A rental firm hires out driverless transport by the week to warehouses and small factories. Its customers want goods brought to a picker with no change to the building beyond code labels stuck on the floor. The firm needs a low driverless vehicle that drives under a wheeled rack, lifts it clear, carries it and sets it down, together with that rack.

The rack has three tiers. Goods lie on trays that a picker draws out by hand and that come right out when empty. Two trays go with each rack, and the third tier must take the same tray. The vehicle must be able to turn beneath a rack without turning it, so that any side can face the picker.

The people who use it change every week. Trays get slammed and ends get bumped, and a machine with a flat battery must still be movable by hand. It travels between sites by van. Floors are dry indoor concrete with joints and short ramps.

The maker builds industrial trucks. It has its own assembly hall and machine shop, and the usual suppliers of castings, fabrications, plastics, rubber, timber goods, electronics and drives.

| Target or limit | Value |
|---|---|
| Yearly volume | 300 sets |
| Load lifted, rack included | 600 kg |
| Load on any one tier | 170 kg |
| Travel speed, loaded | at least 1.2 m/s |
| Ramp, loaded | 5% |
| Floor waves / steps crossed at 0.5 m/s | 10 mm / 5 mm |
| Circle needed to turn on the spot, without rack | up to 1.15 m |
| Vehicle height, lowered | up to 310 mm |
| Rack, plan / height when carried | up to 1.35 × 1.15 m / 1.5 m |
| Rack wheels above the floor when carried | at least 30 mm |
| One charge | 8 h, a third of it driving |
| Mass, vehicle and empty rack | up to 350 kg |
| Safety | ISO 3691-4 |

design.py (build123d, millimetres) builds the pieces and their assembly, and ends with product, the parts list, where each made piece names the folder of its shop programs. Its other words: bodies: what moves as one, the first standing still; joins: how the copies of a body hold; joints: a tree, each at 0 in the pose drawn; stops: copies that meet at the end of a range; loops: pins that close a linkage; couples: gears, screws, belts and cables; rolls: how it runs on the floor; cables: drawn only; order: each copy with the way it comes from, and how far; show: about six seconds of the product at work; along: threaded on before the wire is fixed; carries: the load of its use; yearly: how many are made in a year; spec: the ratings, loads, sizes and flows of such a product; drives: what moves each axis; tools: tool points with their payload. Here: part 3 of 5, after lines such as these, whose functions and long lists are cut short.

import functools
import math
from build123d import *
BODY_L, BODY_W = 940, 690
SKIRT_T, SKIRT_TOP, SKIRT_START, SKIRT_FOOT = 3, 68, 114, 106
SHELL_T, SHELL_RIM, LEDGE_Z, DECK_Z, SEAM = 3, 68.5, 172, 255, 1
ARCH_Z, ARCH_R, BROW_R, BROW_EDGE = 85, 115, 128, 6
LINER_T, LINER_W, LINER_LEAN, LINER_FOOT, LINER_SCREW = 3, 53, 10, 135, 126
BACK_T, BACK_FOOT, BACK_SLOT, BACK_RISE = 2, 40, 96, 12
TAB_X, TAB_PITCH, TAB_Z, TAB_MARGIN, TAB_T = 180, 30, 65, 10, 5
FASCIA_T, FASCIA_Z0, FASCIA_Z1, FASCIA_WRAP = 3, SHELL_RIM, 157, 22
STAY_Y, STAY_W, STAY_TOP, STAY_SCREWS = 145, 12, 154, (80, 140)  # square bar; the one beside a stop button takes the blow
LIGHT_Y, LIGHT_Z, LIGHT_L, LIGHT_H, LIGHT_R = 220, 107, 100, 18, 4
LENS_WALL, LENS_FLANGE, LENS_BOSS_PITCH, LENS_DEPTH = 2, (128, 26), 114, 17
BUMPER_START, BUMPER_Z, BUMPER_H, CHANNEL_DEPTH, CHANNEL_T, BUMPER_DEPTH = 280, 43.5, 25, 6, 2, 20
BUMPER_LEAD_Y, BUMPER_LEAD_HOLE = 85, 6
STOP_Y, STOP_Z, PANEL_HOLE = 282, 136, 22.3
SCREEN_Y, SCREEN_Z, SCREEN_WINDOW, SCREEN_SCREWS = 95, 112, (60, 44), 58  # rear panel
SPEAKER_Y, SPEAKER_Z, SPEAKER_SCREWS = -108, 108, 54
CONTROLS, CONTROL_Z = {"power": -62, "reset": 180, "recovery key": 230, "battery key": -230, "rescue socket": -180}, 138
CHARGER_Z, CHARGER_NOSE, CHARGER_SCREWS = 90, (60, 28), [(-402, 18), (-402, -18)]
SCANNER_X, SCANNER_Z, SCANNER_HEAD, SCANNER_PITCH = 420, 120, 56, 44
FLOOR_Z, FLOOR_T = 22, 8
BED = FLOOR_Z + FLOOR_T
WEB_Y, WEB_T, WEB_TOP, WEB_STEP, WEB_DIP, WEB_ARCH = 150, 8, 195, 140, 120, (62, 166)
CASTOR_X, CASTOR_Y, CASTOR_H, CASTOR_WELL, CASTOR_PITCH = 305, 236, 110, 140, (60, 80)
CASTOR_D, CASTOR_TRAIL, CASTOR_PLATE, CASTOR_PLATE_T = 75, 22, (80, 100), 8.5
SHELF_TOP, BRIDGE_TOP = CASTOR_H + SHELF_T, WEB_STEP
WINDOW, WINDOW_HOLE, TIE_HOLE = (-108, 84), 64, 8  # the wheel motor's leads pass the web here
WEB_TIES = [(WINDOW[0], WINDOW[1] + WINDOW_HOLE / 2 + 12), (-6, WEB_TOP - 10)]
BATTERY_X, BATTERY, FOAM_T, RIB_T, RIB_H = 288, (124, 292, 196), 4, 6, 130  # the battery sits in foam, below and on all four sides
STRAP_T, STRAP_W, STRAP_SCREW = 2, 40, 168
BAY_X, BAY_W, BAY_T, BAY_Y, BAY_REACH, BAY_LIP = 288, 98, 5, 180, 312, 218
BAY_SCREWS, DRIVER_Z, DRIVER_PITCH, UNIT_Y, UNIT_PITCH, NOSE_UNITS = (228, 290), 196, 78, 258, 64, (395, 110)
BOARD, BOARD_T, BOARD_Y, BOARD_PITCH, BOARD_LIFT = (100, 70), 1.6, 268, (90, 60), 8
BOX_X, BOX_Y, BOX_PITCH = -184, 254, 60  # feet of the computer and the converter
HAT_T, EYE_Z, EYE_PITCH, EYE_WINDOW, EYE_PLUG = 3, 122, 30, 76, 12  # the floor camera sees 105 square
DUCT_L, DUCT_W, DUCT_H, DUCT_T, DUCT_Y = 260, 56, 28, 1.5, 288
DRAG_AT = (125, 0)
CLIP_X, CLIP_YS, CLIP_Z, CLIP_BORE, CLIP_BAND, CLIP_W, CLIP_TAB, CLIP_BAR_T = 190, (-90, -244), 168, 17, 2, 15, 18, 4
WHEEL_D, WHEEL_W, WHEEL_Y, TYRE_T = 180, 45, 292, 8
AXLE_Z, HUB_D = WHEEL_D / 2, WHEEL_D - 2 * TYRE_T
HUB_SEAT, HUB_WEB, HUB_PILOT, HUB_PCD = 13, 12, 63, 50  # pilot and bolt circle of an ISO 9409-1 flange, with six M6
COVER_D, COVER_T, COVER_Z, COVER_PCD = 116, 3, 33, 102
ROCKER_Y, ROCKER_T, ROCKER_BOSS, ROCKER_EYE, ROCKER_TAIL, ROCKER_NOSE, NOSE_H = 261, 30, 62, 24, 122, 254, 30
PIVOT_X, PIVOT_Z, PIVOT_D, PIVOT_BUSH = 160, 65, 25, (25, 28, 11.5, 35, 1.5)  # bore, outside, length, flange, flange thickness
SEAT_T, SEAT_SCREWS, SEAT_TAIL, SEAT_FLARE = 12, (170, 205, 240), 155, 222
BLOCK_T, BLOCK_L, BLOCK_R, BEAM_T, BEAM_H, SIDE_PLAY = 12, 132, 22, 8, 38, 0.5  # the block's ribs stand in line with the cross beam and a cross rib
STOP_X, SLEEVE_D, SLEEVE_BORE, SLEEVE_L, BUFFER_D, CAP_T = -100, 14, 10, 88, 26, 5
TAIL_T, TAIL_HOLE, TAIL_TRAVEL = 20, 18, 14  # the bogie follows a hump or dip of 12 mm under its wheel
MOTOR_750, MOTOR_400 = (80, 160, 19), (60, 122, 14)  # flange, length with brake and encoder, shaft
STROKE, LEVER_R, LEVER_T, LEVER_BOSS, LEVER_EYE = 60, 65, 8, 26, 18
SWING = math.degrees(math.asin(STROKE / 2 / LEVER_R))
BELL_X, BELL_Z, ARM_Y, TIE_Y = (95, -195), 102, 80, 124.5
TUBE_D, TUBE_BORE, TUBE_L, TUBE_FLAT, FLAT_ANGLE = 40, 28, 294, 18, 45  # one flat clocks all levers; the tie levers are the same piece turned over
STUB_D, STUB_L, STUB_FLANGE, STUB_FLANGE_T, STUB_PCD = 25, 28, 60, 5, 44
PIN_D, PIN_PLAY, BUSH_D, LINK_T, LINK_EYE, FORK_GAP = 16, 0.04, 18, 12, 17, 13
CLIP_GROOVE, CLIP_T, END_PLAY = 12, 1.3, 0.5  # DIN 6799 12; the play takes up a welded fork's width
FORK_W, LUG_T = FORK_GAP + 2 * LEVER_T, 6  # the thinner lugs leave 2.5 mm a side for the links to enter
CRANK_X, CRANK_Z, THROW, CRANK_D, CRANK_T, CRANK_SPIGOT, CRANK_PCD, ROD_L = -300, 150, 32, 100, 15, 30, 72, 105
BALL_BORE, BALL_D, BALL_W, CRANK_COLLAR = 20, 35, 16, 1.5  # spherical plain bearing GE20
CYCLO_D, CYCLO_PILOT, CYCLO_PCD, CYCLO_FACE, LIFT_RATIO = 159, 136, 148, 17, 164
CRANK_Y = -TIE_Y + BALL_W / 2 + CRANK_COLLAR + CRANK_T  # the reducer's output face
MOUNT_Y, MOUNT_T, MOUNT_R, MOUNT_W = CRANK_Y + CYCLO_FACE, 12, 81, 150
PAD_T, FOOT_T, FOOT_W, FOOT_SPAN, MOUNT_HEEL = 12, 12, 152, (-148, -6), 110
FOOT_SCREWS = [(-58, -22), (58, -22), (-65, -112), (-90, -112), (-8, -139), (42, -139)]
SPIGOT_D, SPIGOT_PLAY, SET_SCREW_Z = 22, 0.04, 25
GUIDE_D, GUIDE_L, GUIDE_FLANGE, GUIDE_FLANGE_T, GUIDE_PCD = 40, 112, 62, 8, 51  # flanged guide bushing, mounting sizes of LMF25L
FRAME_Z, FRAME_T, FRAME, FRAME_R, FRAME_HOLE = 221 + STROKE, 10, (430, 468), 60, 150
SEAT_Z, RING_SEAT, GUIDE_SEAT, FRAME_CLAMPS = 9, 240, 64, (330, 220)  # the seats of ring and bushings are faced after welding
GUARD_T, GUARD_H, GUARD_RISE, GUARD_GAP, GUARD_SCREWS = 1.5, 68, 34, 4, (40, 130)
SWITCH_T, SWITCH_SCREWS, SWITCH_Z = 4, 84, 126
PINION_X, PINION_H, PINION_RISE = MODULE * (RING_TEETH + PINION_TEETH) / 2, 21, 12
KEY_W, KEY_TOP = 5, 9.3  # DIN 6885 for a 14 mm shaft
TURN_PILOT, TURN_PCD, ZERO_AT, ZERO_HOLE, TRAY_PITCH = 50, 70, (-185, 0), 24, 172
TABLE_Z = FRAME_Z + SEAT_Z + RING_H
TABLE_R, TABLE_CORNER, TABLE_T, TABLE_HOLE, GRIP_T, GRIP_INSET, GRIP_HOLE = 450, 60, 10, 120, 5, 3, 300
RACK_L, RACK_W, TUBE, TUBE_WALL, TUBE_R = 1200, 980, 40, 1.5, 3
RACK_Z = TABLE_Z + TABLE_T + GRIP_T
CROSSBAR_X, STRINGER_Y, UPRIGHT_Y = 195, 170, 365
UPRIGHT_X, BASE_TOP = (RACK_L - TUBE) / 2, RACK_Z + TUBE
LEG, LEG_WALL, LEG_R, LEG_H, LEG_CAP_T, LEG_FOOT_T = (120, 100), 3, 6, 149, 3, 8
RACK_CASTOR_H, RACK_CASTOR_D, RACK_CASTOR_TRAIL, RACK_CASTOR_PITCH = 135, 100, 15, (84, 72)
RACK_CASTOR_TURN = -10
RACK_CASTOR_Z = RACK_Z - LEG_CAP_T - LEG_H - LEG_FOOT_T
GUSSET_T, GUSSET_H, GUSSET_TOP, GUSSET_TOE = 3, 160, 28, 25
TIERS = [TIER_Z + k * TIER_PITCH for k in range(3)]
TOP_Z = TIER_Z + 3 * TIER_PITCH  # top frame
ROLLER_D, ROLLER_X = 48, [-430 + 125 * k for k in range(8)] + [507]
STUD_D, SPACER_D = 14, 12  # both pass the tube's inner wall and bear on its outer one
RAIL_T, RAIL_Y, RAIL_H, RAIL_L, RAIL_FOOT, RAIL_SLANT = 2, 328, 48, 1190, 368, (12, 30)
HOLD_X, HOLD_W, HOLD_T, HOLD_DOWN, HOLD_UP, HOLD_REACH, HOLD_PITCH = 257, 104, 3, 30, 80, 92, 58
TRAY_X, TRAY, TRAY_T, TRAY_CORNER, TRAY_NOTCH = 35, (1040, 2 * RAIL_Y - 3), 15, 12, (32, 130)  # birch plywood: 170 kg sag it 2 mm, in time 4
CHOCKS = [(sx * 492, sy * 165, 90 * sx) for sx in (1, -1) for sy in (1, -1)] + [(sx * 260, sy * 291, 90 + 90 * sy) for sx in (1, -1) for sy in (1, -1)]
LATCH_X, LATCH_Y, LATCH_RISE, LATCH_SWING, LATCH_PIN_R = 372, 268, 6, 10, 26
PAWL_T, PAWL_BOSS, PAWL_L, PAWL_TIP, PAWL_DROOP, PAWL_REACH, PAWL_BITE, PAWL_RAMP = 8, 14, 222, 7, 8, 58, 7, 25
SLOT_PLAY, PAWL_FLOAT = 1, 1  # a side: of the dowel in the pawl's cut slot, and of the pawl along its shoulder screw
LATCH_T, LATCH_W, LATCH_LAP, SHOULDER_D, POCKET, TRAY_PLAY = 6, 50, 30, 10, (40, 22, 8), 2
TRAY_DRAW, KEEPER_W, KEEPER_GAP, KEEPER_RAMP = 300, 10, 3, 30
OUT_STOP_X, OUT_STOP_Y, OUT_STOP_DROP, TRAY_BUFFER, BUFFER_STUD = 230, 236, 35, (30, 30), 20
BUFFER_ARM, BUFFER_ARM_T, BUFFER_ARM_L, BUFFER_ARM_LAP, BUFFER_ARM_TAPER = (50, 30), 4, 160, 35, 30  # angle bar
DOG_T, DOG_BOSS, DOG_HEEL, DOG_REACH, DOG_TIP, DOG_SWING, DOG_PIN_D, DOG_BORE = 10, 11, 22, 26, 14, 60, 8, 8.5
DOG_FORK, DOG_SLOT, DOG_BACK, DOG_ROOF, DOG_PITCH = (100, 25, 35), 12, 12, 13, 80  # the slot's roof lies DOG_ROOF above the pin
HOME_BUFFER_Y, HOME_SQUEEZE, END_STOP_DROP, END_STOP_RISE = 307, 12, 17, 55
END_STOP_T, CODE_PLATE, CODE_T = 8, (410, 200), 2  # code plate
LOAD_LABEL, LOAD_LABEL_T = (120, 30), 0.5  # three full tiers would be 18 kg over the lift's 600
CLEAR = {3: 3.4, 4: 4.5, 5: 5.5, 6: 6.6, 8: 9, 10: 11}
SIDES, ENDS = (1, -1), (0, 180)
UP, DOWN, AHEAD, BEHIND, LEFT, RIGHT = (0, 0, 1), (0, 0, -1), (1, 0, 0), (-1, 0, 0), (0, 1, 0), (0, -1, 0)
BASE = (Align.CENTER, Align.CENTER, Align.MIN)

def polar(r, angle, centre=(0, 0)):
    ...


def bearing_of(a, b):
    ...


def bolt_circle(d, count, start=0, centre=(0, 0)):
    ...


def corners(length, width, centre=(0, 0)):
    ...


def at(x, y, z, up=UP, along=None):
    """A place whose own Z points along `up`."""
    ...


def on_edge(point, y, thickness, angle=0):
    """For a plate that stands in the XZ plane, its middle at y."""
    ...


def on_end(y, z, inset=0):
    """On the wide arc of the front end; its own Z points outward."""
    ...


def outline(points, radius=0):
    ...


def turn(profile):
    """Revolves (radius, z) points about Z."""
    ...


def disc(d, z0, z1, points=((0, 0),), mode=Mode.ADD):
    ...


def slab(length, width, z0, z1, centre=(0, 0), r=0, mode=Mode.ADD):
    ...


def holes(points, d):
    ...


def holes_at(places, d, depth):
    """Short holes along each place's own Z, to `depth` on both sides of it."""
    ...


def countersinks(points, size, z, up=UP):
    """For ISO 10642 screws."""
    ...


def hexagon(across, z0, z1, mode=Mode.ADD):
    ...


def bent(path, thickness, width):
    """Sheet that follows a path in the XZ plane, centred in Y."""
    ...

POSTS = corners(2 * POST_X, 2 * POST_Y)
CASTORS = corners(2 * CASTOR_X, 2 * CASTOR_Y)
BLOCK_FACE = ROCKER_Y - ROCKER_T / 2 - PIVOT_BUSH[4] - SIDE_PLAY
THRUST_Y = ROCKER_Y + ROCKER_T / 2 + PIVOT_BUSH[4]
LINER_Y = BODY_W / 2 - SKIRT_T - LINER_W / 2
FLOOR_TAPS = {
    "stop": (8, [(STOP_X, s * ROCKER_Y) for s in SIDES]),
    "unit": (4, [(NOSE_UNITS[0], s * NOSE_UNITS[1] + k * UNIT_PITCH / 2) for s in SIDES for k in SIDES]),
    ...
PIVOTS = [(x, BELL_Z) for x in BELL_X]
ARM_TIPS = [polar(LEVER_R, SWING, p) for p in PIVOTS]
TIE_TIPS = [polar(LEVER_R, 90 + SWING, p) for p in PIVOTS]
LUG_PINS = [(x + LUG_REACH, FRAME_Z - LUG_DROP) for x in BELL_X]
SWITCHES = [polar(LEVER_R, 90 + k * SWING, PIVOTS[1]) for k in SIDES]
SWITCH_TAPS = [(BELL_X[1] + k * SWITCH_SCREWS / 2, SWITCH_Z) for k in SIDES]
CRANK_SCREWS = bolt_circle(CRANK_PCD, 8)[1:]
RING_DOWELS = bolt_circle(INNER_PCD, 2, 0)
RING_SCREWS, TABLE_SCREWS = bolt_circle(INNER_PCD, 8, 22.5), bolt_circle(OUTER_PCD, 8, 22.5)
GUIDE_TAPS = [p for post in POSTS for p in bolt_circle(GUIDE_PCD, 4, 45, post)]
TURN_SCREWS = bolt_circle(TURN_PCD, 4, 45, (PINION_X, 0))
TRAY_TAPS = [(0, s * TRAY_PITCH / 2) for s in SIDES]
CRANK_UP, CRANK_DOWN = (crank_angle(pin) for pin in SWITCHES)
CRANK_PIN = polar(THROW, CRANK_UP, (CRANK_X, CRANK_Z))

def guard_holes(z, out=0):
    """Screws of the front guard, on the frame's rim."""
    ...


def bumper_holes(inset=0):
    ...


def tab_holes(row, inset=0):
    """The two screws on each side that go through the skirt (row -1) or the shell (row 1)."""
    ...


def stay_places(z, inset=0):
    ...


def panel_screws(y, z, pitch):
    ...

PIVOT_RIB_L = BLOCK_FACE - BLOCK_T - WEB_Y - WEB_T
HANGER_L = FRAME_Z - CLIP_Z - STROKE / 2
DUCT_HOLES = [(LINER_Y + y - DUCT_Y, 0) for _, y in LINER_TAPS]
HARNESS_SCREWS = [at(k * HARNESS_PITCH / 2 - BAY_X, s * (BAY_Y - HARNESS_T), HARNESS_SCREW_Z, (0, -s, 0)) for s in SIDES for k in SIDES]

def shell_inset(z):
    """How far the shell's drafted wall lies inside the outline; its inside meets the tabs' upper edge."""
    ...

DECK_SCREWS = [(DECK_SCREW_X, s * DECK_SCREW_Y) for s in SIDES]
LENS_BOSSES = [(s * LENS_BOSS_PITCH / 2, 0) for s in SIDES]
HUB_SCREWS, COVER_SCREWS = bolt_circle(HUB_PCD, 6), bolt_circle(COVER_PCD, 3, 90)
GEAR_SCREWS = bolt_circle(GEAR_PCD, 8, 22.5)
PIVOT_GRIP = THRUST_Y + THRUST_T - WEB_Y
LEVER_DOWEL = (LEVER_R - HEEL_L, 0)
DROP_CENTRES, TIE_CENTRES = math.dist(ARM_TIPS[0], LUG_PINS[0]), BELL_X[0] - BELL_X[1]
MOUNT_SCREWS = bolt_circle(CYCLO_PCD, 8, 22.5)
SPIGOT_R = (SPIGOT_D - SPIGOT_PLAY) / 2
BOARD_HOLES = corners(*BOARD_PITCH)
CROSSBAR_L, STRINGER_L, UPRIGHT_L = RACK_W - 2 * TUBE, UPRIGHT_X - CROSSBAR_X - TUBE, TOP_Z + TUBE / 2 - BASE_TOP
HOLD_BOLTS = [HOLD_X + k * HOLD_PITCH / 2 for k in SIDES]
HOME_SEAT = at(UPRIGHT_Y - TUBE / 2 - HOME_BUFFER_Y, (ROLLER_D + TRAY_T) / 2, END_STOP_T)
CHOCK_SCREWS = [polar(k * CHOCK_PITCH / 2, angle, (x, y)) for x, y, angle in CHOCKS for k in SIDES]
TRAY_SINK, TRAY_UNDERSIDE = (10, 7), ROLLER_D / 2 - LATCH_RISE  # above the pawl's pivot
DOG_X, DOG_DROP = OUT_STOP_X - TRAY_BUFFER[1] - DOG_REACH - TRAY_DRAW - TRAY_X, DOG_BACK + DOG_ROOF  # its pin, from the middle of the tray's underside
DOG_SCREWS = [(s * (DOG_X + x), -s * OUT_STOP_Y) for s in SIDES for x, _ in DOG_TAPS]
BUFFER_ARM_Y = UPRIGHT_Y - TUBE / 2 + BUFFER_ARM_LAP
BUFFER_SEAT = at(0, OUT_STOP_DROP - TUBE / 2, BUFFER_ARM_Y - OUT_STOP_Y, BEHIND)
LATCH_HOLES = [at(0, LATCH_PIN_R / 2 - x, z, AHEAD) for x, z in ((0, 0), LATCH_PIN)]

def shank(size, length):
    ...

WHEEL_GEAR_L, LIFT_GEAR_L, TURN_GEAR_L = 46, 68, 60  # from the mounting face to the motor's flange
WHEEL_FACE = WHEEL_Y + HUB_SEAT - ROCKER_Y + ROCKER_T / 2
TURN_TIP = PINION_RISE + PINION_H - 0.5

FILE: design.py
def make_turn_reducer():
    with BuildPart() as part:
        disc(TURN_PILOT, 0, 3)
        slab(60, 60, -12, 0, r=4)
        disc(60, -45, -12)
        slab(60, 60, -TURN_GEAR_L, -45, r=4)
        disc(6, -12, 0, bolt_circle(TURN_PCD, 4, 45), Mode.SUBTRACT)
        disc(20.1, -14, 3, mode=Mode.SUBTRACT)
        disc(46.1, -40, -14, mode=Mode.SUBTRACT)
        holes([(0, 0)], MOTOR_400[2] + 0.1)
    return part.part


def make_turn_output():
    r = MOTOR_400[2] / 2 - 0.01
    with BuildPart() as part:
        turn([(0, -39.9), (23, -39.9), (23, -14.1), (10, -14.1), (10, PINION_RISE), (r, PINION_RISE), (r, TURN_TIP - 0.5), (r - 0.5, TURN_TIP), (0, TURN_TIP)])
        slab(KEY_W, KEY_W, PINION_RISE + 2, PINION_RISE + 18, (6.5, 0), mode=Mode.SUBTRACT)
        disc(MOTOR_400[2] + 1, -40, -24.5, mode=Mode.SUBTRACT)
        disc(5, TURN_TIP - 13, TURN_TIP, mode=Mode.SUBTRACT)
    return part.part


def make_end_washer():
    with BuildPart() as part:
        disc(24, 0, 4)
        countersinks([(0, 0)], 5, 4)
    return part.part


# ================================================================ bought: castors and rollers
def castor_plate(size, thickness, race):
    """z = 0 is the mounting face; the king pin hangs from it."""
    slab(*size, -thickness, 0, r=8)
    turn([(0, -thickness), (race / 2, -thickness), (race / 2, -thickness - 4), (8, -thickness - 4), (8, -thickness - 10), (12, -thickness - 10),
          (12, -thickness - 13), (0, -thickness - 13)])


def castor_head(thickness, race):
    disc(race, -thickness - 17, -thickness - 4.1)
    disc(16.2, -thickness - 10, -thickness, mode=Mode.SUBTRACT)
    disc(24.2, -thickness - 13.1, -thickness - 9.9, mode=Mode.SUBTRACT)


def make_castor_plate():
    with BuildPart() as part:
        castor_plate(CASTOR_PLATE, CASTOR_PLATE_T, 76)
        holes(corners(*CASTOR_PITCH), CLEAR[8])
    return part.part


def make_castor_fork():
    axle = (-CASTOR_TRAIL, CASTOR_D / 2 - CASTOR_H)
    with BuildPart() as part:
        castor_head(CASTOR_PLATE_T, 76)
        extrude(Plane.XZ * outline([(-34, -25), (30, -25), (axle[0] + 16, axle[1] - 12), (axle[0] - 14, axle[1] - 12)]), 5, both=True)
        with Locations(at(axle[0], 0, axle[1], LEFT)):
            Cylinder(8.1, 20, mode=Mode.SUBTRACT)
    return part.part


def make_castor_wheels():
    r = CASTOR_D / 2
    half = [(8, 5.3), (14, 5.3), (14, 6), (r - 2, 6), (r, 8), (r, 25), (r - 2, 27), (r - 9, 27), (r - 11, 24), (0, 24)]
    with BuildPart() as part:
        turn(half + [(x, -z) for x, z in reversed(half)])
    return part.part


def make_rack_castor_plate():
    with BuildPart() as part:
        castor_plate((110, 94), 5, 78)
        holes(corners(*RACK_CASTOR_PITCH), CLEAR[8])
    return part.part


def make_rack_castor_fork():
    axle = (RACK_CASTOR_TRAIL, RACK_CASTOR_D / 2 - RACK_CASTOR_H)
    with BuildPart() as part:
        with BuildSketch(Plane.XZ):
            with Locations(axle):
                Circle(20)
            add(outline([(-40, -18), (30, -18), polar(20, 8, axle), polar(20, 222, axle), (-40, -36)]))
        extrude(amount=24, both=True)
        slab(200, 40, -200, -26, mode=Mode.SUBTRACT)
        slab(30, 30, -22, -17, mode=Mode.SUBTRACT)
        castor_head(5, 78)
        for s in SIDES:  # thread guards
            with Locations(at(axle[0], s * 18.5, axle[1], LEFT)):
                Cylinder(37, 3)
        holes_at([at(axle[0], 0, axle[1], LEFT)], 12, 30)
    return part.part


def make_rack_castor_axle():
    with BuildPart() as part:
        disc(12, -24, 24)
        hexagon(17, 24, 29)
        hexagon(17, -29, -24)
    return part.part


def make_rack_castor_wheel():
    r = RACK_CASTOR_D / 2
    half = [(6.1, 16.8), (12, 16.8), (12, 16), (r - 4, 16), (r - 1, 11), (r, 4)]
    with BuildPart() as part:
        turn(half + [(x, -z) for x, z in reversed(half)])
    return part.part


def make_roller_stud():
    """The shouldered M8 stud of a skate wheel; z = 0 lies in the beam's inner face."""
    with BuildPart() as part:
        turn(shank(8, 50) + [(4, TUBE_WALL - TUBE), (STUD_D / 2, TUBE_WALL - TUBE), (STUD_D / 2, 21), (5, 21), (5, 40), (0, 40)])
        hexagon(13, 40, 45)
    return part.part


def make_roller():
    r = ROLLER_D / 2
    with BuildPart() as part:
        turn([(5.05, 21.1), (r - 6, 21.1), (r - 4, 19), (r - 1.5, 19), (r, 20.5), (r, 39.5), (r - 1.5, 41), (r - 4, 41), (r - 7, 37), (12, 37), (10, 39.9), (5.05, 39.9)])
    return part.part


def make_tray_buffer():
    """z = 0 is the face that bears on the arm or stop."""
    d, length = TRAY_BUFFER
    with BuildPart() as part:
        turn(shank(8, BUFFER_STUD) + [(4, 0), (d / 2, 0), (d / 2, length), (0, length)])
    return part.part


def make_load_label():
    with BuildPart() as part:
        slab(*LOAD_LABEL, 0, LOAD_LABEL_T, r=2)
    return part.part


def make_tube_plug():
    with BuildPart() as part:
        slab(TUBE, TUBE, 0, 4, r=TUBE_R)
        slab(TUBE - 2 * TUBE_WALL, TUBE - 2 * TUBE_WALL, -14, 0, r=TUBE_R - TUBE_WALL)
        slab(TUBE - 8, TUBE - 8, -14, 0, r=2, mode=Mode.SUBTRACT)
    return part.part


# ================================================================ bought: electrics
DRIVER_PLUGS = {"supply": (-32, 26), "encoder": (0, 26), "motor": (32, 26), "safety in": (-36, 9), "can in": (-12, 9), "can out": (12, 9), "safety out": (36, 9),
                "monitor": (36, -8)}
COMPUTER_PLUGS = [(x, z) for z in (150, 120, 90) for x in (-26, 0, 26)]
BATTERY_PLUGS = {"plus": (-50, 100), "minus": (-50, -100), "charge": (50, 112), "data": (50, 82), "converter": (50, -112), "enable": (50, -82)}
SAFETY_PLUGS = {name: (13 * k - 32.5, y) for y, row in (
    (22, ("turntable brake", "precharge", "front scanner", "front bumper", "front stop", "rear stop")),
    (0, ("supply", "right wheel brake", "spare", "rescue socket", "reset", "recovery key")),
    (-22, ("left wheel brake", "lift brake", "drivers", "status", "rear scanner", "rear bumper"))) for k, name in enumerate(row)}
MONITOR_W = 22  # the motion monitor, along the controller's outer side
MONITOR_PLUGS = {drive: (18 * k - 27, 44) for k, drive in enumerate(("turntable", "lift", "left wheel", "right wheel"))}
PRECHARGE_PLUGS = {"in": -15, "out": -5, "coil": 5, "control": 15}
CONTACTOR_STUD, FUSE_STUD, SCANNER_PLUGS, UNIT_FLANGE = 12, 24, (-14, 14), 3.5


def make_battery():
    with BuildPart() as part:
        slab(*BATTERY[:2], 0, BATTERY[2] - 30, r=6)
        slab(BATTERY[0], 130, BATTERY[2] - 30, BATTERY[2], r=6)
        slab(60, BATTERY[1], BATTERY[2] - 30, BATTERY[2], (0, 0), 6)
        for centre in BATTERY_PLUGS.values():
            slab(14, 22, BATTERY[2] - 30, BATTERY[2] - 20, centre, 2)
        slab(56, 100, BATTERY[2] - 28, BATTERY[2], (-2, 0), 8, Mode.SUBTRACT)  # a recess with a carrying handle across it
        slab(14, 100, BATTERY[2] - 9, BATTERY[2], (-2, 0))
    return part.part


def make_servo_driver():
    with BuildPart() as part:
        slab(96, DRIVER_PITCH + 10, 0, 3, r=4)
        slab(96, 68, 3, 30, r=2)
        for y in range(-28, 0, 8):
            slab(68, 4, 24, 30, (-10, y), mode=Mode.SUBTRACT)
        for centre in DRIVER_PLUGS.values():
            slab(16, 14, 30, 38, centre, 1)
        holes([(0, k * DRIVER_PITCH / 2) for k in SIDES], CLEAR[4])
    return part.part


def flanged_unit():
    slab(UNIT_PITCH + 14, 46, 0, UNIT_FLANGE, r=6)
    holes([(k * UNIT_PITCH / 2, 0) for k in SIDES], CLEAR[4])


def make_contactor():
    with BuildPart() as part:
        flanged_unit()
        disc(46, UNIT_FLANGE, 34)
        disc(11, 34, 46, [(k * CONTACTOR_STUD, 0) for k in SIDES])
        slab(12, 8, 34, 40, (0, -14), 1)
    return part.part


def make_precharge_unit():
    with BuildPart() as part:
        flanged_unit()
        slab(48, 46, UNIT_FLANGE, 36, r=2)
        for x in PRECHARGE_PLUGS.values():
            slab(9, 12, 36, 44, (x, 0), 1)
    return part.part


def make_brake_chopper():
    with BuildPart() as part:
        flanged_unit()
        slab(52, 46, UNIT_FLANGE, 60, r=2)
        for x in range(-18, 19, 9):
            for s in SIDES:
                slab(5, 16, 8, 60, (x, s * 23), mode=Mode.SUBTRACT)
        slab(16, 14, 60, 68, r=1)  # socket
    return part.part


def make_safety_controller():
    with BuildPart() as part:
        slab(BOARD_PITCH[0] + 8, BOARD[1], 0, UNIT_FLANGE, r=4)
        slab(80, BOARD[1] + MONITOR_W, UNIT_FLANGE, 30, (0, MONITOR_W / 2), 2)
        for centre in [*SAFETY_PLUGS.values(), *MONITOR_PLUGS.values()]:
            slab(11, 12, 30, 38, centre, 1)
        holes(BOARD_HOLES, CLEAR[3])
    return part.part


def make_main_fuse():
    with BuildPart() as part:
        slab(BOARD_PITCH[0] + 8, 20, 0, UNIT_FLANGE, r=4)
        slab(70, 20, UNIT_FLANGE, 20, r=3)
        disc(11, 20, 28, [(k * FUSE_STUD, 0) for k in SIDES])
        holes([(k * BOARD_PITCH[0] / 2, 0) for k in SIDES], CLEAR[3])
    return part.part


def finned_box(depth, height):
    """Stands on a foot at y = 0; its plugs face -Y."""
    slab(88, 28, 0, 4, (0, 6))
    slab(88, depth, 0, height, (0, 18 + depth / 2), 2)
    for x in range(-36, 37, 9):
        slab(5, 16, 8, height, (x, 18 + depth), mode=Mode.SUBTRACT)
    holes([(k * BOX_PITCH / 2, 0) for k in SIDES], CLEAR[4])

def make_computer():
    with BuildPart() as part:
        finned_box(58, 136)
        for x, z in COMPUTER_PLUGS:
            slab(16, 8, z - BED - 7, z - BED + 7, (x, 14))
        disc(9, 136, 196, [(-30, 50), (30, 50)])  # antennas
    return part.part


def make_converter():
    with BuildPart() as part:
        finned_box(46, 136)
        for x, z in COMPUTER_PLUGS[:5]:
            slab(16, 8, z - BED - 7, z - BED + 7, (x, 14))
    return part.part


def make_scanner():
    r = SCANNER_HEAD / 2
    with BuildPart() as part:
        slab(60, 60, 0, 45, r=6)
        turn([(0, 45), (r, 45), (r, 56), (r - 1, 57), (r - 4, 82), (r - 3, 83), (r - 3, 88), (r - 5, 90), (0, 90)])
        for x in SCANNER_PLUGS:
            slab(14, 10, 15, 29, (x, 34), 1)
        disc(3, 0, 8, corners(SCANNER_PITCH, SCANNER_PITCH), Mode.SUBTRACT)
    return part.part


def make_camera():
    with BuildPart() as part:
        slab(48, 48, 0, 30, r=4)
        turn([(0, 30), (22, 30), (22, 36), (12, 36), (12, 46), (9, 46), (8, 43), (0, 43)])
        disc(EYE_PLUG, -10, 0)
        disc(4, 0, 8, [(0, s * EYE_PITCH / 2) for s in SIDES], Mode.SUBTRACT)
    return part.part


def make_proximity_switch(reach):
    """M12 x 1 barrel with its lock nut at z = 0; it looks along -Z."""
    with BuildPart() as part:
        disc(12, -reach, 22)
        hexagon(17, 0, 4)
        disc(8, 22, 28)
    return part.part


def make_button(mushroom):
    with BuildPart() as part:
        head = [(10, 4), (10, 8), (15, 8), (15, 12), (11, 14), (0, 15)] if mushroom else [(10, 3), (10, 4), (0, 4)]
        turn([(0, -12), (11, -12), (11, 0), (14.5, 0), (14.5, 3), *head])
    return part.part


def make_key_switch():
    with BuildPart() as part:
        turn([(0, -12), (11, -12), (11, 0), (14.5, 0), (14.5, 3), (10, 3), (10, 8), (0, 8)])
        slab(9, 2, -6, 8, mode=Mode.SUBTRACT)
    return part.part


def make_rescue_socket():
    with BuildPart() as part:
        turn([(0, -26), (8, -26), (8, -12), (11, -12), (11, 0), (14.5, 0), (14.5, 3), (8, 3), (8, -10), (0, -10)])
        disc(2.5, -10, 0, [(k * 3.5, 0) for k in SIDES])
    return part.part


def make_contact_block():
    with BuildPart() as part:
        disc(29, -10, 0)
        slab(28, 28, -26, -10, r=2)
        disc(22, -10, 0, mode=Mode.SUBTRACT)
    return part.part


def panel_bosses(pitch, size):
    """z = 0 bears on the fascia's inside."""
    points = [(0, k * pitch / 2) for k in SIDES]
    disc(size + 5, -10, 0, points)
    disc(size, -9, 0, points, Mode.SUBTRACT)


def make_screen():
    with BuildPart() as part:
        slab(72, 66, -16, -2, r=3)
        slab(16, 10, -20, -16, r=1)  # socket
        slab(SCREEN_WINDOW[0] - 1, SCREEN_WINDOW[1] - 1, -2, 2, r=3)
        panel_bosses(SCREEN_SCREWS, 3)
    return part.part


def make_speaker():
    with BuildPart() as part:
        slab(46, 64, -7, -2, r=8)
        turn([(0, -22), (14, -22), (14, -16), (21, -7), (0, -7)])
        slab(10, 8, -26, -22, r=1)  # socket
        with Locations((0, 0, -9)):
            Cone(6, 19, 7, align=BASE, mode=Mode.SUBTRACT)
        panel_bosses(SPEAKER_SCREWS, 4)
    return part.part


def make_charge_block():
    """Stands on the floor plate; the rear end lies toward -X."""
    z0, z1 = CHARGER_Z - CHARGER_NOSE[1] / 2 - BED, CHARGER_Z + CHARGER_NOSE[1] / 2 - BED
    with BuildPart() as part:
        slab(66, CHARGER_NOSE[0], 0, 5, (-426, 0))
        slab(24, CHARGER_NOSE[0], 0, z1, (-447, 0))
        slab(6, 22, 33, 47, (-432, 0))  # socket
        with BuildSketch(Plane.YZ.offset(-459)):
            with Locations((0, (z0 + z1) / 2)):
                RectangleRounded(*CHARGER_NOSE, 4)
        extrude(amount=-12)
        with Locations(*[at(-471, s * 15, CHARGER_Z - BED, BEHIND) for s in SIDES]):
            Box(20, 20, 8, mode=Mode.SUBTRACT)
        holes(CHARGER_SCREWS, CLEAR[4])
    return part.part


def make_charge_contact():
    with BuildPart() as part:
        slab(20, 20, -4, 2)
    return part.part


def make_drag_strap():
    with BuildPart() as part:
        bent(((10, FLOOR_Z), 180, [20, (45, 8), 24]), 2, 20)
        holes([(0, 0)], CLEAR[5])
    return part.part


# ================================================================ where every copy stands
def both_ends(*places):
    return [Rot(Z=end) * place for end in ENDS for place in places]


def spread(places, points, z=0, up=UP):
    """Points of a hole pattern, on each of these places."""
    return [place * at(x, y, z, up) for place in places for x, y in points]


def along_z(places, z, up=UP):
    return spread(places, [(0, 0)], z, up)


def on_floor(name, thickness):
    return [at(x, y, BED + thickness) for x, y in FLOOR_TAPS[name][1]]


def outward(x, y, z, along=AHEAD):
    """A left and a right place whose Z points away from the middle."""
    return [at(x, s * y, z, (0, s, 0), along) for s in SIDES]


def fork(point, y, angle=0, thickness=LEVER_T):
    return [on_edge(point, y + k * (FORK_W - thickness) / 2, thickness, angle) for k in SIDES]


def pin_at(point, y, head):
    return at(point[0], y + head * FORK_W / 2, point[1], (0, head, 0))


WHEEL_GEARS = outward(0, ROCKER_Y - ROCKER_T / 2, AXLE_Z, BEHIND)
LIFT_GEAR = at(CRANK_X, MOUNT_Y, CRANK_Z, RIGHT, UP)
CRANK = on_edge((CRANK_X, CRANK_Z), CRANK_Y, 0, CRANK_UP)
TURN_GEAR = at(PINION_X, 0, FRAME_Z, UP, RIGHT)
BAYS = [at(sx * BAY_X, 0, 0, UP, (0, sy, 0)) for sx in SIDES for sy in SIDES]  # front left, front right, rear left, rear right
DRIVERS = [bay * at(BAY_Y + BAY_T, 0, DRIVER_Z, AHEAD, LEFT) for bay in BAYS]
BAY_FEET = [bay * Pos(Z=foot + BAY_T) for bay, foot in zip(BAYS, (BRIDGE_TOP, BRIDGE_TOP, SHELF_TOP, SHELF_TOP))]
BOARDS = [foot * at(BOARD_Y, 0, BOARD_LIFT, UP, RIGHT) for foot in BAY_FEET[1:3]]
UNITS = [BAY_FEET[0] * at(UNIT_Y, 0, 0, UP, RIGHT)] + [at(NOSE_UNITS[0], s * NOSE_UNITS[1], BED, UP, LEFT) for s in SIDES]
FUSE = BAY_FEET[0] * at(BOARD_Y + BOARD_PITCH[1] / 2, 0, 0, UP, RIGHT)
CONTROLLER = BAY_FEET[3] * at(BOARD_Y, 0, 0, UP, RIGHT)
LENSES = both_ends(*[on_end(s * LIGHT_Y, LIGHT_Z) for s in SIDES])
REAR = Rot(Z=180)
BUTTONS = both_ends(on_end(STOP_Y, STOP_Z)) + [REAR * on_end(y, CONTROL_Z) for y in CONTROLS.values()]
SCANNERS = both_ends(at(SCANNER_X, 0, SCANNER_Z))
CAMERAS = [at(0, 0, EYE_Z, DOWN), at(0, 0, FRAME_Z)]
PINS = [pin_at(tip, s * ARM_Y, -s) for tip in ARM_TIPS for s in SIDES] + [pin_at(TIE_TIPS[0], TIE_Y, -1)] + [pin_at(TIE_TIPS[1], s * TIE_Y, s) for s in SIDES]
LUG_PIN_PLACES = [pin_at(point, s * ARM_Y, s) for point in LUG_PINS for s in SIDES]
DROP_LINKS = [on_edge(tip, s * ARM_Y, LINK_T, bearing_of(tip, pin)) for tip, pin in zip(ARM_TIPS, LUG_PINS) for s in SIDES]
TIE = on_edge(TIE_TIPS[1], TIE_Y, LINK_T)
ROD = on_edge(CRANK_PIN, -TIE_Y, LINK_T, bearing_of(CRANK_PIN, TIE_TIPS[1]))
STUBS = [place for x in BELL_X for place in outward(x, WEB_Y + WEB_T, BELL_Z)]
STOP_RODS = [at(STOP_X, s * ROCKER_Y, 0) for s in SIDES]
SEATS = [at(CASTOR_X, CASTOR_Y, CASTOR_H), at(CASTOR_X, -CASTOR_Y, CASTOR_H + SEAT_T, DOWN)]
LIFT_FORKS = [fork(pivot, s * ARM_Y, SWING) for pivot in PIVOTS for s in SIDES]
TURNED_OVER = at(0, 0, LEVER_T, DOWN)
CLIP_FACE = CLIP_X + CLIP_BORE / 2 + CLIP_BAND
CLIPS = [at(CLIP_FACE, CLIP_YS[0], CLIP_Z + STROKE / 2, BEHIND, RIGHT), at(CLIP_FACE, CLIP_YS[1], CLIP_Z, BEHIND, LEFT)]
SOCKETS = [Pos(x, y, BED) * Rot(Z=bearing_of((x, y), (0, math.copysign(WHEEL_Y, y)))) for x, y in POSTS]  # the set screws face the wheel arch
CASTOR_PLACES = [at(x, y, CASTOR_H) for x, y in CASTORS]
LEGS = [at(x, y, RACK_CASTOR_Z) for x, y in corners(RACK_L - LEG[0], RACK_W - LEG[1])]
RACK_FORKS = [place * Rot(Z=RACK_CASTOR_TURN) for place in LEGS]
RACK_AXLES = [place * at(RACK_CASTOR_TRAIL, 0, RACK_CASTOR_D / 2 - RACK_CASTOR_H, LEFT) for place in RACK_FORKS]
RAILS = [(s, z) for z in TIERS for s in SIDES]
ROLLERS, FRONT_ROLLERS = ([at(x, s * (UPRIGHT_Y - TUBE / 2), z, (0, -s, 0)) for s, z in RAILS for x in row] for row in (ROLLER_X, [UPRIGHT_X]))
LATCHES = [at(LATCH_X + LATCH_PIN_R / 2, -LATCH_Y - PAWL_T / 2, z + LATCH_RISE, UP, LEFT) for z in TIERS]
HOLD_SCREWS = [at(x, s * (UPRIGHT_Y + TUBE / 2 + HOLD_T), z, (0, s, 0)) for s, z in RAILS for x in HOLD_BOLTS]
TRAYS = [at(TRAY_X, 0, z + ROLLER_D / 2) for z in TIERS[:2]]
DOGS = [tray * place for tray in TRAYS for place in both_ends(at(DOG_X, -OUT_STOP_Y, -DOG_DROP))]
BUFFER_ARMS = [at(OUT_STOP_X, -BUFFER_ARM_Y, z - TUBE / 2, LEFT) for z in TIERS]
OUT_BUFFERS = [arm * BUFFER_SEAT for arm in BUFFER_ARMS]
END_STOP_X = {s: TRAY_X - TRAY[0] / 2 - TRAY_PLAY - back - END_STOP_T / 2 for s, back in zip(SIDES, (HOME_SQUEEZE, TRAY_BUFFER[1]))}
END_STOPS = [at(END_STOP_X[s] + s * END_STOP_T / 2, s * (UPRIGHT_Y - TUBE / 2), z, (-s, 0, 0), (0, -s, 0)) for s, z in RAILS]
HOME_BUFFERS = [stop * HOME_SEAT for stop in END_STOPS[1::2]]
DUCTS = [at(0, s * DUCT_Y, ARCH_Z + ARCH_R, UP, (0, s, 0)) for s in SIDES]
STAY_INSET = SKIRT_T + 0.04

PLACES = {
    # chassis
    "Floor plate": [at(0, 0, FLOOR_Z)],
    "Web": [on_edge((0, 0), s * (WEB_Y + WEB_T / 2), WEB_T) for s in SIDES],
    "Castor shelf": [at(-CASTOR_X, 0, 0, UP, (0, s, 0)) for s in SIDES],
    "Castor bridge": [at(CASTOR_X, 0, 0, UP, (0, s, 0)) for s in SIDES],
    "Cross beam": [at(PIVOT_X - BLOCK_L / 2, 0, BED, AHEAD)],
    "Pivot rib": [at(PIVOT_X + dx, s * (WEB_Y + WEB_T + PIVOT_RIB_L / 2), BED, AHEAD) for s in SIDES for dx in (-BLOCK_L / 2, BLOCK_L / 2 - BEAM_T)],
    "Pivot block": [on_edge((PIVOT_X, BED), s * (BLOCK_FACE - BLOCK_T / 2), BLOCK_T) for s in SIDES],
    "Lead post": [at(CLIP_FACE, CLIP_YS[1], 0, AHEAD)],
    "Lift pad": [at(CRANK_X, 0, BED)],
    "Cross rib": [at(BATTERY_X + k * (BATTERY[0] / 2 + FOAM_T), 0, BED + RIB_H / 2, (k, 0, 0)) for k in SIDES],
    "Skirt": both_ends(Location()),
    "Fascia stay": both_ends(*stay_places(0, STAY_INSET + STAY_W)),
    "Web grommet": outward(WINDOW[0], WEB_Y + WEB_T, WINDOW[1]),
    "Web edging": [at(WEB_TIES[1][0], WEB_Y + WEB_T / 2, WEB_TOP)],
    "Shell tab": [place for x in (TAB_X, -TAB_X) for place in outward(x, BODY_W / 2 - SKIRT_T - TAB_T, TAB_Z)],
    "Tab screw": both_ends(*tab_holes(-1)),
    "Arch liner": both_ends(at(0, LINER_Y, 0)),
    "Arch back": [on_edge((0, 0), s * (LINER_Y - (LINER_W + BACK_T) / 2), BACK_T) for s in SIDES],
    "Liner screw": on_floor("liner", LINER_T),
    "Cable duct": DUCTS,
    "Duct screw": spread(DUCTS, DUCT_HOLES, DUCT_T),
    "Harness tray": [Location()],
    "Harness screw": HARNESS_SCREWS,
    "Bumper channel": both_ends(Location()),
    "Channel screw": both_ends(*bumper_holes(-CHANNEL_T)),
    "Bumper": both_ends(Location()),
    "Lead sleeve": along_z(both_ends(on_end(BUMPER_LEAD_Y, BUMPER_Z, STAY_INSET)), 0, DOWN),
    "Castor plate": CASTOR_PLACES,
    "Castor fork": CASTOR_PLACES,
    "Castor wheels": [place * at(-CASTOR_TRAIL, 0, CASTOR_D / 2 - CASTOR_H, LEFT) for place in CASTOR_PLACES],
    "Castor screw": spread(CASTOR_PLACES, corners(*CASTOR_PITCH), -CASTOR_PLATE_T, DOWN),
    "Drag strap": [at(*DRAG_AT, 0)],
    "Drag screw": [at(*DRAG_AT, FLOOR_Z - 2, DOWN)],
    # wheel drives, left then right
    "Rocker": [on_edge((0, AXLE_Z), s * ROCKER_Y, ROCKER_T) for s in SIDES],
    "Rocker bush": [at(PIVOT_X, s * ROCKER_Y + k * ROCKER_T / 2, PIVOT_Z, (0, k, 0)) for s in SIDES for k in SIDES],
    "Pivot pin": along_z(outward(PIVOT_X, WEB_Y, PIVOT_Z), 0, DOWN),
    "Pivot screw": [at(PIVOT_X, s * (BLOCK_FACE - BLOCK_T / 2), PIVOT_Z + (PIVOT_D - PIN_PLAY) / 2 + 10) for s in SIDES],
    "Thrust washer": outward(PIVOT_X, THRUST_Y, PIVOT_Z),
    "Pivot clip": outward(PIVOT_X, WEB_Y + PIVOT_GRIP + END_PLAY, PIVOT_Z, DOWN),
    "Castor seat": SEATS,
    "Seat screw": [at(x, s * ROCKER_Y, CASTOR_H + SEAT_T) for s in SIDES for x in SEAT_SCREWS],
    "Wheel reducer": WHEEL_GEARS,
    "Wheel motor": WHEEL_GEARS,
    "Wheel rotor": WHEEL_GEARS,
    "Wheel output": WHEEL_GEARS,
    "Reducer screw": spread(WHEEL_GEARS, GEAR_SCREWS, ROCKER_T),
    "Wheel hub": outward(0, WHEEL_Y, AXLE_Z),
    "Tyre": outward(0, WHEEL_Y, AXLE_Z),
    "Hub screw": spread(WHEEL_GEARS, HUB_SCREWS, WHEEL_FACE + HUB_WEB),
    "Hub cover": outward(0, WHEEL_Y + COVER_Z, AXLE_Z),
    "Cover screw": spread(outward(0, WHEEL_Y + COVER_Z, AXLE_Z), COVER_SCREWS, COVER_T),
    "Stop sleeve": along_z(STOP_RODS, BED),
    "Droop stop": along_z(STOP_RODS, BED),
    "Bump stop": along_z(STOP_RODS, AXLE_Z + TAIL_TRAVEL),
    "Stop cap": along_z(STOP_RODS, BED + SLEEVE_L),
    "Stop screw": along_z(STOP_RODS, BED + SLEEVE_L + CAP_T),
    # lift, front then rear
    "Torsion tube": [on_edge(pivot, 0, TUBE_L, SWING + FLAT_ANGLE) for pivot in PIVOTS],
    "Lift lever": [place for pair in LIFT_FORKS for place in pair],
    "Tie lever": [place * TURNED_OVER for pivot, y in ((PIVOTS[0], TIE_Y), (PIVOTS[1], TIE_Y), (PIVOTS[1], -TIE_Y)) for place in fork(pivot, y, 90 + SWING)],
    "Heel dowel": spread([pair[0] for pair in LIFT_FORKS], [LEVER_DOWEL], 0.5),
    "Tube bush": [place for x in BELL_X for place in outward(x, TUBE_L / 2, BELL_Z)],
    "Stub shaft": STUBS,
    "Stub screw": spread(STUBS, bolt_circle(STUB_PCD, 4), STUB_FLANGE_T),
    "Drop link": DROP_LINKS,
    "Drop bush": spread(DROP_LINKS, [(0, 0), (DROP_CENTRES, 0)]),
    "Tie rod": [TIE],
    "Tie bush": spread([TIE], [(0, 0), (TIE_CENTRES, 0)]),
    "Link pin": PINS + LUG_PIN_PLACES,
    "Link clip": along_z(PINS + LUG_PIN_PLACES, -FORK_W - END_PLAY - CLIP_T),
    "Lift foot": [at(CRANK_X, 0, BED + PAD_T)],
    "Lift mount": [on_edge((CRANK_X, CRANK_Z), MOUNT_Y - MOUNT_T / 2, MOUNT_T)],
    "Foot screw": spread([at(CRANK_X, 0, BED + PAD_T)], FOOT_SCREWS, FOOT_T),
    "Lift reducer": [LIFT_GEAR],
    "Lift motor": [LIFT_GEAR],
    "Lift rotor": [LIFT_GEAR],
    "Lift output": along_z([CRANK], -CYCLO_FACE),
    "Mount screw": spread([LIFT_GEAR], MOUNT_SCREWS, -20, DOWN),
    "Crank": [CRANK],
    "Crank screw": spread([CRANK], CRANK_SCREWS, CRANK_T),
    "Rod ball": along_z([ROD], LINK_T / 2),
    "Rod race": along_z([ROD], LINK_T / 2),
    "Connecting rod": [ROD],
    "Rod bush": spread([ROD], [(ROD_L, 0)]),
    "Pin washer": along_z([ROD], (LINK_T + BALL_W) / 2),
    "Pin screw": along_z([ROD], (LINK_T + BALL_W) / 2 + 2),
    "Post socket": SOCKETS,
    "Guide post": SOCKETS,
    "Post screw": spread(SOCKETS, [(SPIGOT_R + 10, 0)], SET_SCREW_Z, AHEAD),
    "Lift frame": [at(0, 0, FRAME_Z)],
    "Frame lug": [place for point in LUG_PINS for s in SIDES for place in fork(point, s * ARM_Y, thickness=LUG_T)],
    "Lead hanger": [at(CLIP_FACE, CLIP_YS[0], FRAME_Z - HANGER_L, AHEAD)],
    "Lead clip": CLIPS,
    "Clip screw": spread(CLIPS, [(0, CLIP_TAB)], CLIP_BAND),
    "Linear bushing": [at(x, y, FRAME_Z + SEAT_Z) for x, y in POSTS],
    "Bushing screw": [at(x, y, FRAME_Z + SEAT_Z + GUIDE_FLANGE_T) for x, y in GUIDE_TAPS],
    "Guard": both_ends(at(0, 0, FRAME_Z)),
    "Guard screw": both_ends(*guard_holes(FRAME_Z + FRAME_T / 2, GUARD_T)),
    "Switch plate": [on_edge((0, 0), WEB_Y + WEB_T + SWITCH_T / 2, SWITCH_T)],
    "Switch screw": [at(x, WEB_Y + WEB_T + SWITCH_T, z, LEFT) for x, z in SWITCH_TAPS],
    "Lift switch": [at(x, WEB_Y + WEB_T + SWITCH_T, z, LEFT) for x, z in SWITCHES],
    # turntable
    "Turn reducer": [TURN_GEAR],
    "Turn motor": [TURN_GEAR],
    "Turn rotor": [TURN_GEAR],
    "Turn output": [at(PINION_X, 0, FRAME_Z)],
    "Turn screw": [at(x, y, FRAME_Z + FRAME_T) for x, y in TURN_SCREWS],
    "Key": [at(PINION_X, 0, FRAME_Z)],
    "Pinion": [at(PINION_X, 0, FRAME_Z + PINION_RISE)],
    "End washer": [at(PINION_X, 0, FRAME_Z + PINION_RISE + PINION_H)],
    "Pinion screw": [at(PINION_X, 0, FRAME_Z + PINION_RISE + PINION_H + 4)],
    "Ring dowel": [at(x, y, FRAME_Z) for x, y in RING_DOWELS],
    "Inner ring": [at(0, 0, FRAME_Z + SEAT_Z)],
    "Outer ring": [at(0, 0, FRAME_Z + SEAT_Z)],
    "Ring screw": [at(x, y, FRAME_Z + SEAT_Z + 16) for x, y in RING_SCREWS],
    "Zero switch": [at(*ZERO_AT, FRAME_Z, DOWN)],
    "Camera tray": [at(0, 0, FRAME_Z - HAT_T)],
    "Camera tray screw": [at(x, y, FRAME_Z - HAT_T, DOWN) for x, y in TRAY_TAPS],
    "Table": [at(0, 0, TABLE_Z)],
    "Table screw": [at(x, y, TABLE_Z + TABLE_T) for x, y in TABLE_SCREWS],
    "Grip pad": [at(0, 0, TABLE_Z + TABLE_T)],
    "Camera window": [at(0, 0, TABLE_Z + TABLE_T)],
    # electrics
    "Camera": CAMERAS,
    "Camera screw": spread(CAMERAS, [(0, s * EYE_PITCH / 2) for s in SIDES], -HAT_T, DOWN),
    "Camera bracket": [Location()],
    "Camera bracket screw": on_floor("eye", HAT_T),
    "Battery foam": [at(BATTERY_X, s * 110, BED) for s in SIDES] + [at(BATTERY_X, s * WEB_Y, BED + RIB_H / 2, (0, -s, 0)) for s in SIDES]
    + [at(BATTERY_X + k * (BATTERY[0] / 2 + FOAM_T), 0, BED + RIB_H / 2, (-k, 0, 0), UP) for k in SIDES],
    "Battery": [at(BATTERY_X, 0, BED + FOAM_T)],
    "Battery strap": [at(CASTOR_X, 0, 0, UP, LEFT)],
    "Strap screw": [at(CASTOR_X, s * STRAP_SCREW, BRIDGE_TOP + STRAP_T) for s in SIDES],
    "Front bracket": BAYS[:2],
    "Equipment bracket": BAYS[2:],
    "Bracket screw": spread(BAY_FEET, [(y, 0) for y in BAY_SCREWS]),
    "Servo driver": DRIVERS,
    "Driver screw": spread(DRIVERS, [(0, k * DRIVER_PITCH / 2) for k in SIDES], 3),
    "Standoff": spread(BOARDS, BOARD_HOLES, -BOARD_LIFT),
    "Power board": BOARDS[:1],
    "Control board": BOARDS[1:],
    "Board screw": spread(BOARDS, BOARD_HOLES, BOARD_T),
    "Contactor": UNITS[:1],
    "Precharge unit": UNITS[1:2],
    "Brake chopper": UNITS[2:],
    "Unit screw": spread(UNITS, [(k * UNIT_PITCH / 2, 0) for k in SIDES], UNIT_FLANGE),
    "Safety controller": [CONTROLLER],
    "Controller screw": spread([CONTROLLER], BOARD_HOLES, UNIT_FLANGE),
    "Main fuse": [FUSE],
    "Fuse screw": spread([FUSE], [(k * BOARD_PITCH[0] / 2, 0) for k in SIDES], UNIT_FLANGE),
    "Computer": [at(BOX_X, BOX_Y, BED)],
    "Converter": [at(BOX_X, -BOX_Y, BED, UP, BEHIND)],
    "Box screw": on_floor("box", 4),
    "Charge block": [at(0, 0, BED)],
    "Charge contact": [at(-471, s * 15, CHARGER_Z, BEHIND) for s in SIDES],
    "Charge screw": on_floor("charger", 5),
    "Scanner bracket": [at(s * SCANNER_X, 0, 0, UP, LEFT) for s in SIDES],
    "Scanner": SCANNERS,
    "Scanner screw": spread(SCANNERS, corners(SCANNER_PITCH, SCANNER_PITCH), -HAT_T, DOWN),
    "Scanner bracket screw": on_floor("scanner", HAT_T),
    # skin
    "Front fascia": [Location()],
    "Rear fascia": [REAR],
    "Fascia screw": both_ends(*[place for z in STAY_SCREWS for place in stay_places(z)]),
    "Lens": LENSES,
    "Light board": along_z(LENSES, -LENS_DEPTH - BOARD_T),
    "Light screw": spread(LENSES, LENS_BOSSES, -LENS_DEPTH - BOARD_T, DOWN),
    "Stop button": BUTTONS[:2],
    "Power button": BUTTONS[2:3],
    "Reset button": BUTTONS[3:4],
    "Key switch": BUTTONS[4:6],
    "Rescue socket": BUTTONS[6:],
    "Contact block": along_z(BUTTONS[:6], -FASCIA_T - 0.19),
    "Socket nut": along_z(BUTTONS[6:], -FASCIA_T - 0.19, DOWN),
    "Screen": [REAR * on_end(SCREEN_Y, SCREEN_Z, FASCIA_T)],
    "Screen screw": [REAR * place for place in panel_screws(SCREEN_Y, SCREEN_Z, SCREEN_SCREWS)],
    "Speaker": [REAR * on_end(SPEAKER_Y, SPEAKER_Z, FASCIA_T)],
    "Speaker screw": [REAR * place for place in panel_screws(SPEAKER_Y, SPEAKER_Z, SPEAKER_SCREWS)],
    "Shell": both_ends(Location()),
    "Shell screw": both_ends(*tab_holes(1, shell_inset(TAB_Z + TAB_PITCH / 2 - 2))),
    "Deck screw": both_ends(*[at(x, y, DECK_Z) for x, y in DECK_SCREWS]),
    # rack
    "Base side": both_ends(at(0, (TUBE - RACK_W) / 2, RACK_Z + TUBE / 2)),
    "Base end": both_ends(at(UPRIGHT_X, 0, RACK_Z + TUBE / 2, UP, LEFT)),
    "Crossbar": both_ends(at(CROSSBAR_X, 0, RACK_Z + TUBE / 2, UP, LEFT)),
    "Stringer": [at(x, y, RACK_Z + TUBE / 2) for x, y in corners(UPRIGHT_X + CROSSBAR_X, 2 * STRINGER_Y)],
    "Code plate": [at(0, 0, BASE_TOP)],
    "Leg cap": along_z(LEGS, LEG_FOOT_T + LEG_H),
    "Leg": along_z(LEGS, LEG_FOOT_T),
    "Leg foot": LEGS,
    "Front upright": [at(UPRIGHT_X, s * UPRIGHT_Y, BASE_TOP + UPRIGHT_L / 2, (-s, 0, 0), UP) for s in SIDES],
    "Rear upright": [at(-UPRIGHT_X, s * UPRIGHT_Y, BASE_TOP + UPRIGHT_L / 2, BEHIND, UP) for s in SIDES],
    "Gusset": [at(sx * (RACK_L / 2 - TUBE_R - GUSSET_T / 2) - sy * GUSSET_T / 2, sy * (UPRIGHT_Y + TUBE / 2), BASE_TOP, (sy, 0, 0), (0, sy, 0))
               for sx in SIDES for sy in SIDES],
    "Roller beam": [at(0, s * UPRIGHT_Y, z, (0, 0, s)) for s, z in RAILS],
    "Top beam": [at(0, s * UPRIGHT_Y, TOP_Z) for s in SIDES],
    "End bar": [at(x, 0, z, UP, LEFT) for x, z in ((-UPRIGHT_X, TIERS[-1]), (-UPRIGHT_X, TOP_Z), (UPRIGHT_X, TOP_Z))],
    "Tray guide": [at(0, 0, z + TUBE / 2, UP, (0, s, 0)) for s, z in RAILS],

    "Tray keeper": [on_edge((HOLD_X, z + ROLLER_D / 2 + TRAY_T + KEEPER_GAP), s * (RAIL_Y - KEEPER_W / 2), KEEPER_W) for s, z in RAILS],
    "Tray stop": END_STOPS,
    "Tube plug": [at(x, y, TOP_Z + TUBE / 2) for x, y in corners(2 * UPRIGHT_X, 2 * UPRIGHT_Y)],
    "Load label": [at(RACK_L / 2, 0, TOP_Z, AHEAD)],
    "Rack castor plate": LEGS,
    "Rack castor fork": RACK_FORKS,
    "Rack castor axle": RACK_AXLES,
    "Rack castor wheel": RACK_AXLES,
    "Rack castor screw": spread(LEGS, corners(*RACK_CASTOR_PITCH), -5, DOWN),
    "Roller stud": ROLLERS,
    "Roller": ROLLERS,
    "Front roller stud": FRONT_ROLLERS,
    "Front roller": FRONT_ROLLERS,
    "Roller nut": along_z(ROLLERS + FRONT_ROLLERS, -TUBE, DOWN),
    "Hold down": [at(HOLD_X, s * (UPRIGHT_Y + TUBE / 2 + HOLD_T), z, UP, (0, s, 0)) for s, z in RAILS],
    "Hold screw": HOLD_SCREWS,
    "Hold spacer": along_z(HOLD_SCREWS, -HOLD_T - TUBE_WALL, DOWN),
    "Hold nut": along_z(HOLD_SCREWS, -HOLD_T - TUBE_WALL - TUBE, DOWN),
    "Tray": TRAYS,
    "Tray block": [tray * Pos(x, y, TRAY_T) * Rot(Z=angle) for tray in TRAYS for x, y, angle in CHOCKS],
    "Tray screw": spread(TRAYS, CHOCK_SCREWS, TRAY_SINK[1], DOWN),
    "Dog fork": DOGS,
    "Stop dog": [place * on_edge((0, 0), 0, DOG_T) for place in DOGS],
    "Dog pin": [place * on_edge((0, 0), 0, DOG_FORK[1] - 1) for place in DOGS],
    "Dog screw": spread(TRAYS, DOG_SCREWS, TRAY_T),
    "Buffer arm": BUFFER_ARMS,
    "Tray buffer": OUT_BUFFERS + HOME_BUFFERS,
    "Buffer nut": along_z(OUT_BUFFERS, -BUFFER_ARM_T, DOWN) + along_z(HOME_BUFFERS, -END_STOP_T, DOWN),
    "Latch bracket": LATCHES,
    "Tray pawl": [on_edge((LATCH_X, z + LATCH_RISE), PAWL_FLOAT - LATCH_Y, PAWL_T) for z in TIERS],
    "Pawl screw": [place * LATCH_HOLES[0] for place in LATCHES],
    "Pawl dowel": along_z([place * LATCH_HOLES[1] for place in LATCHES], -LATCH_T),
}
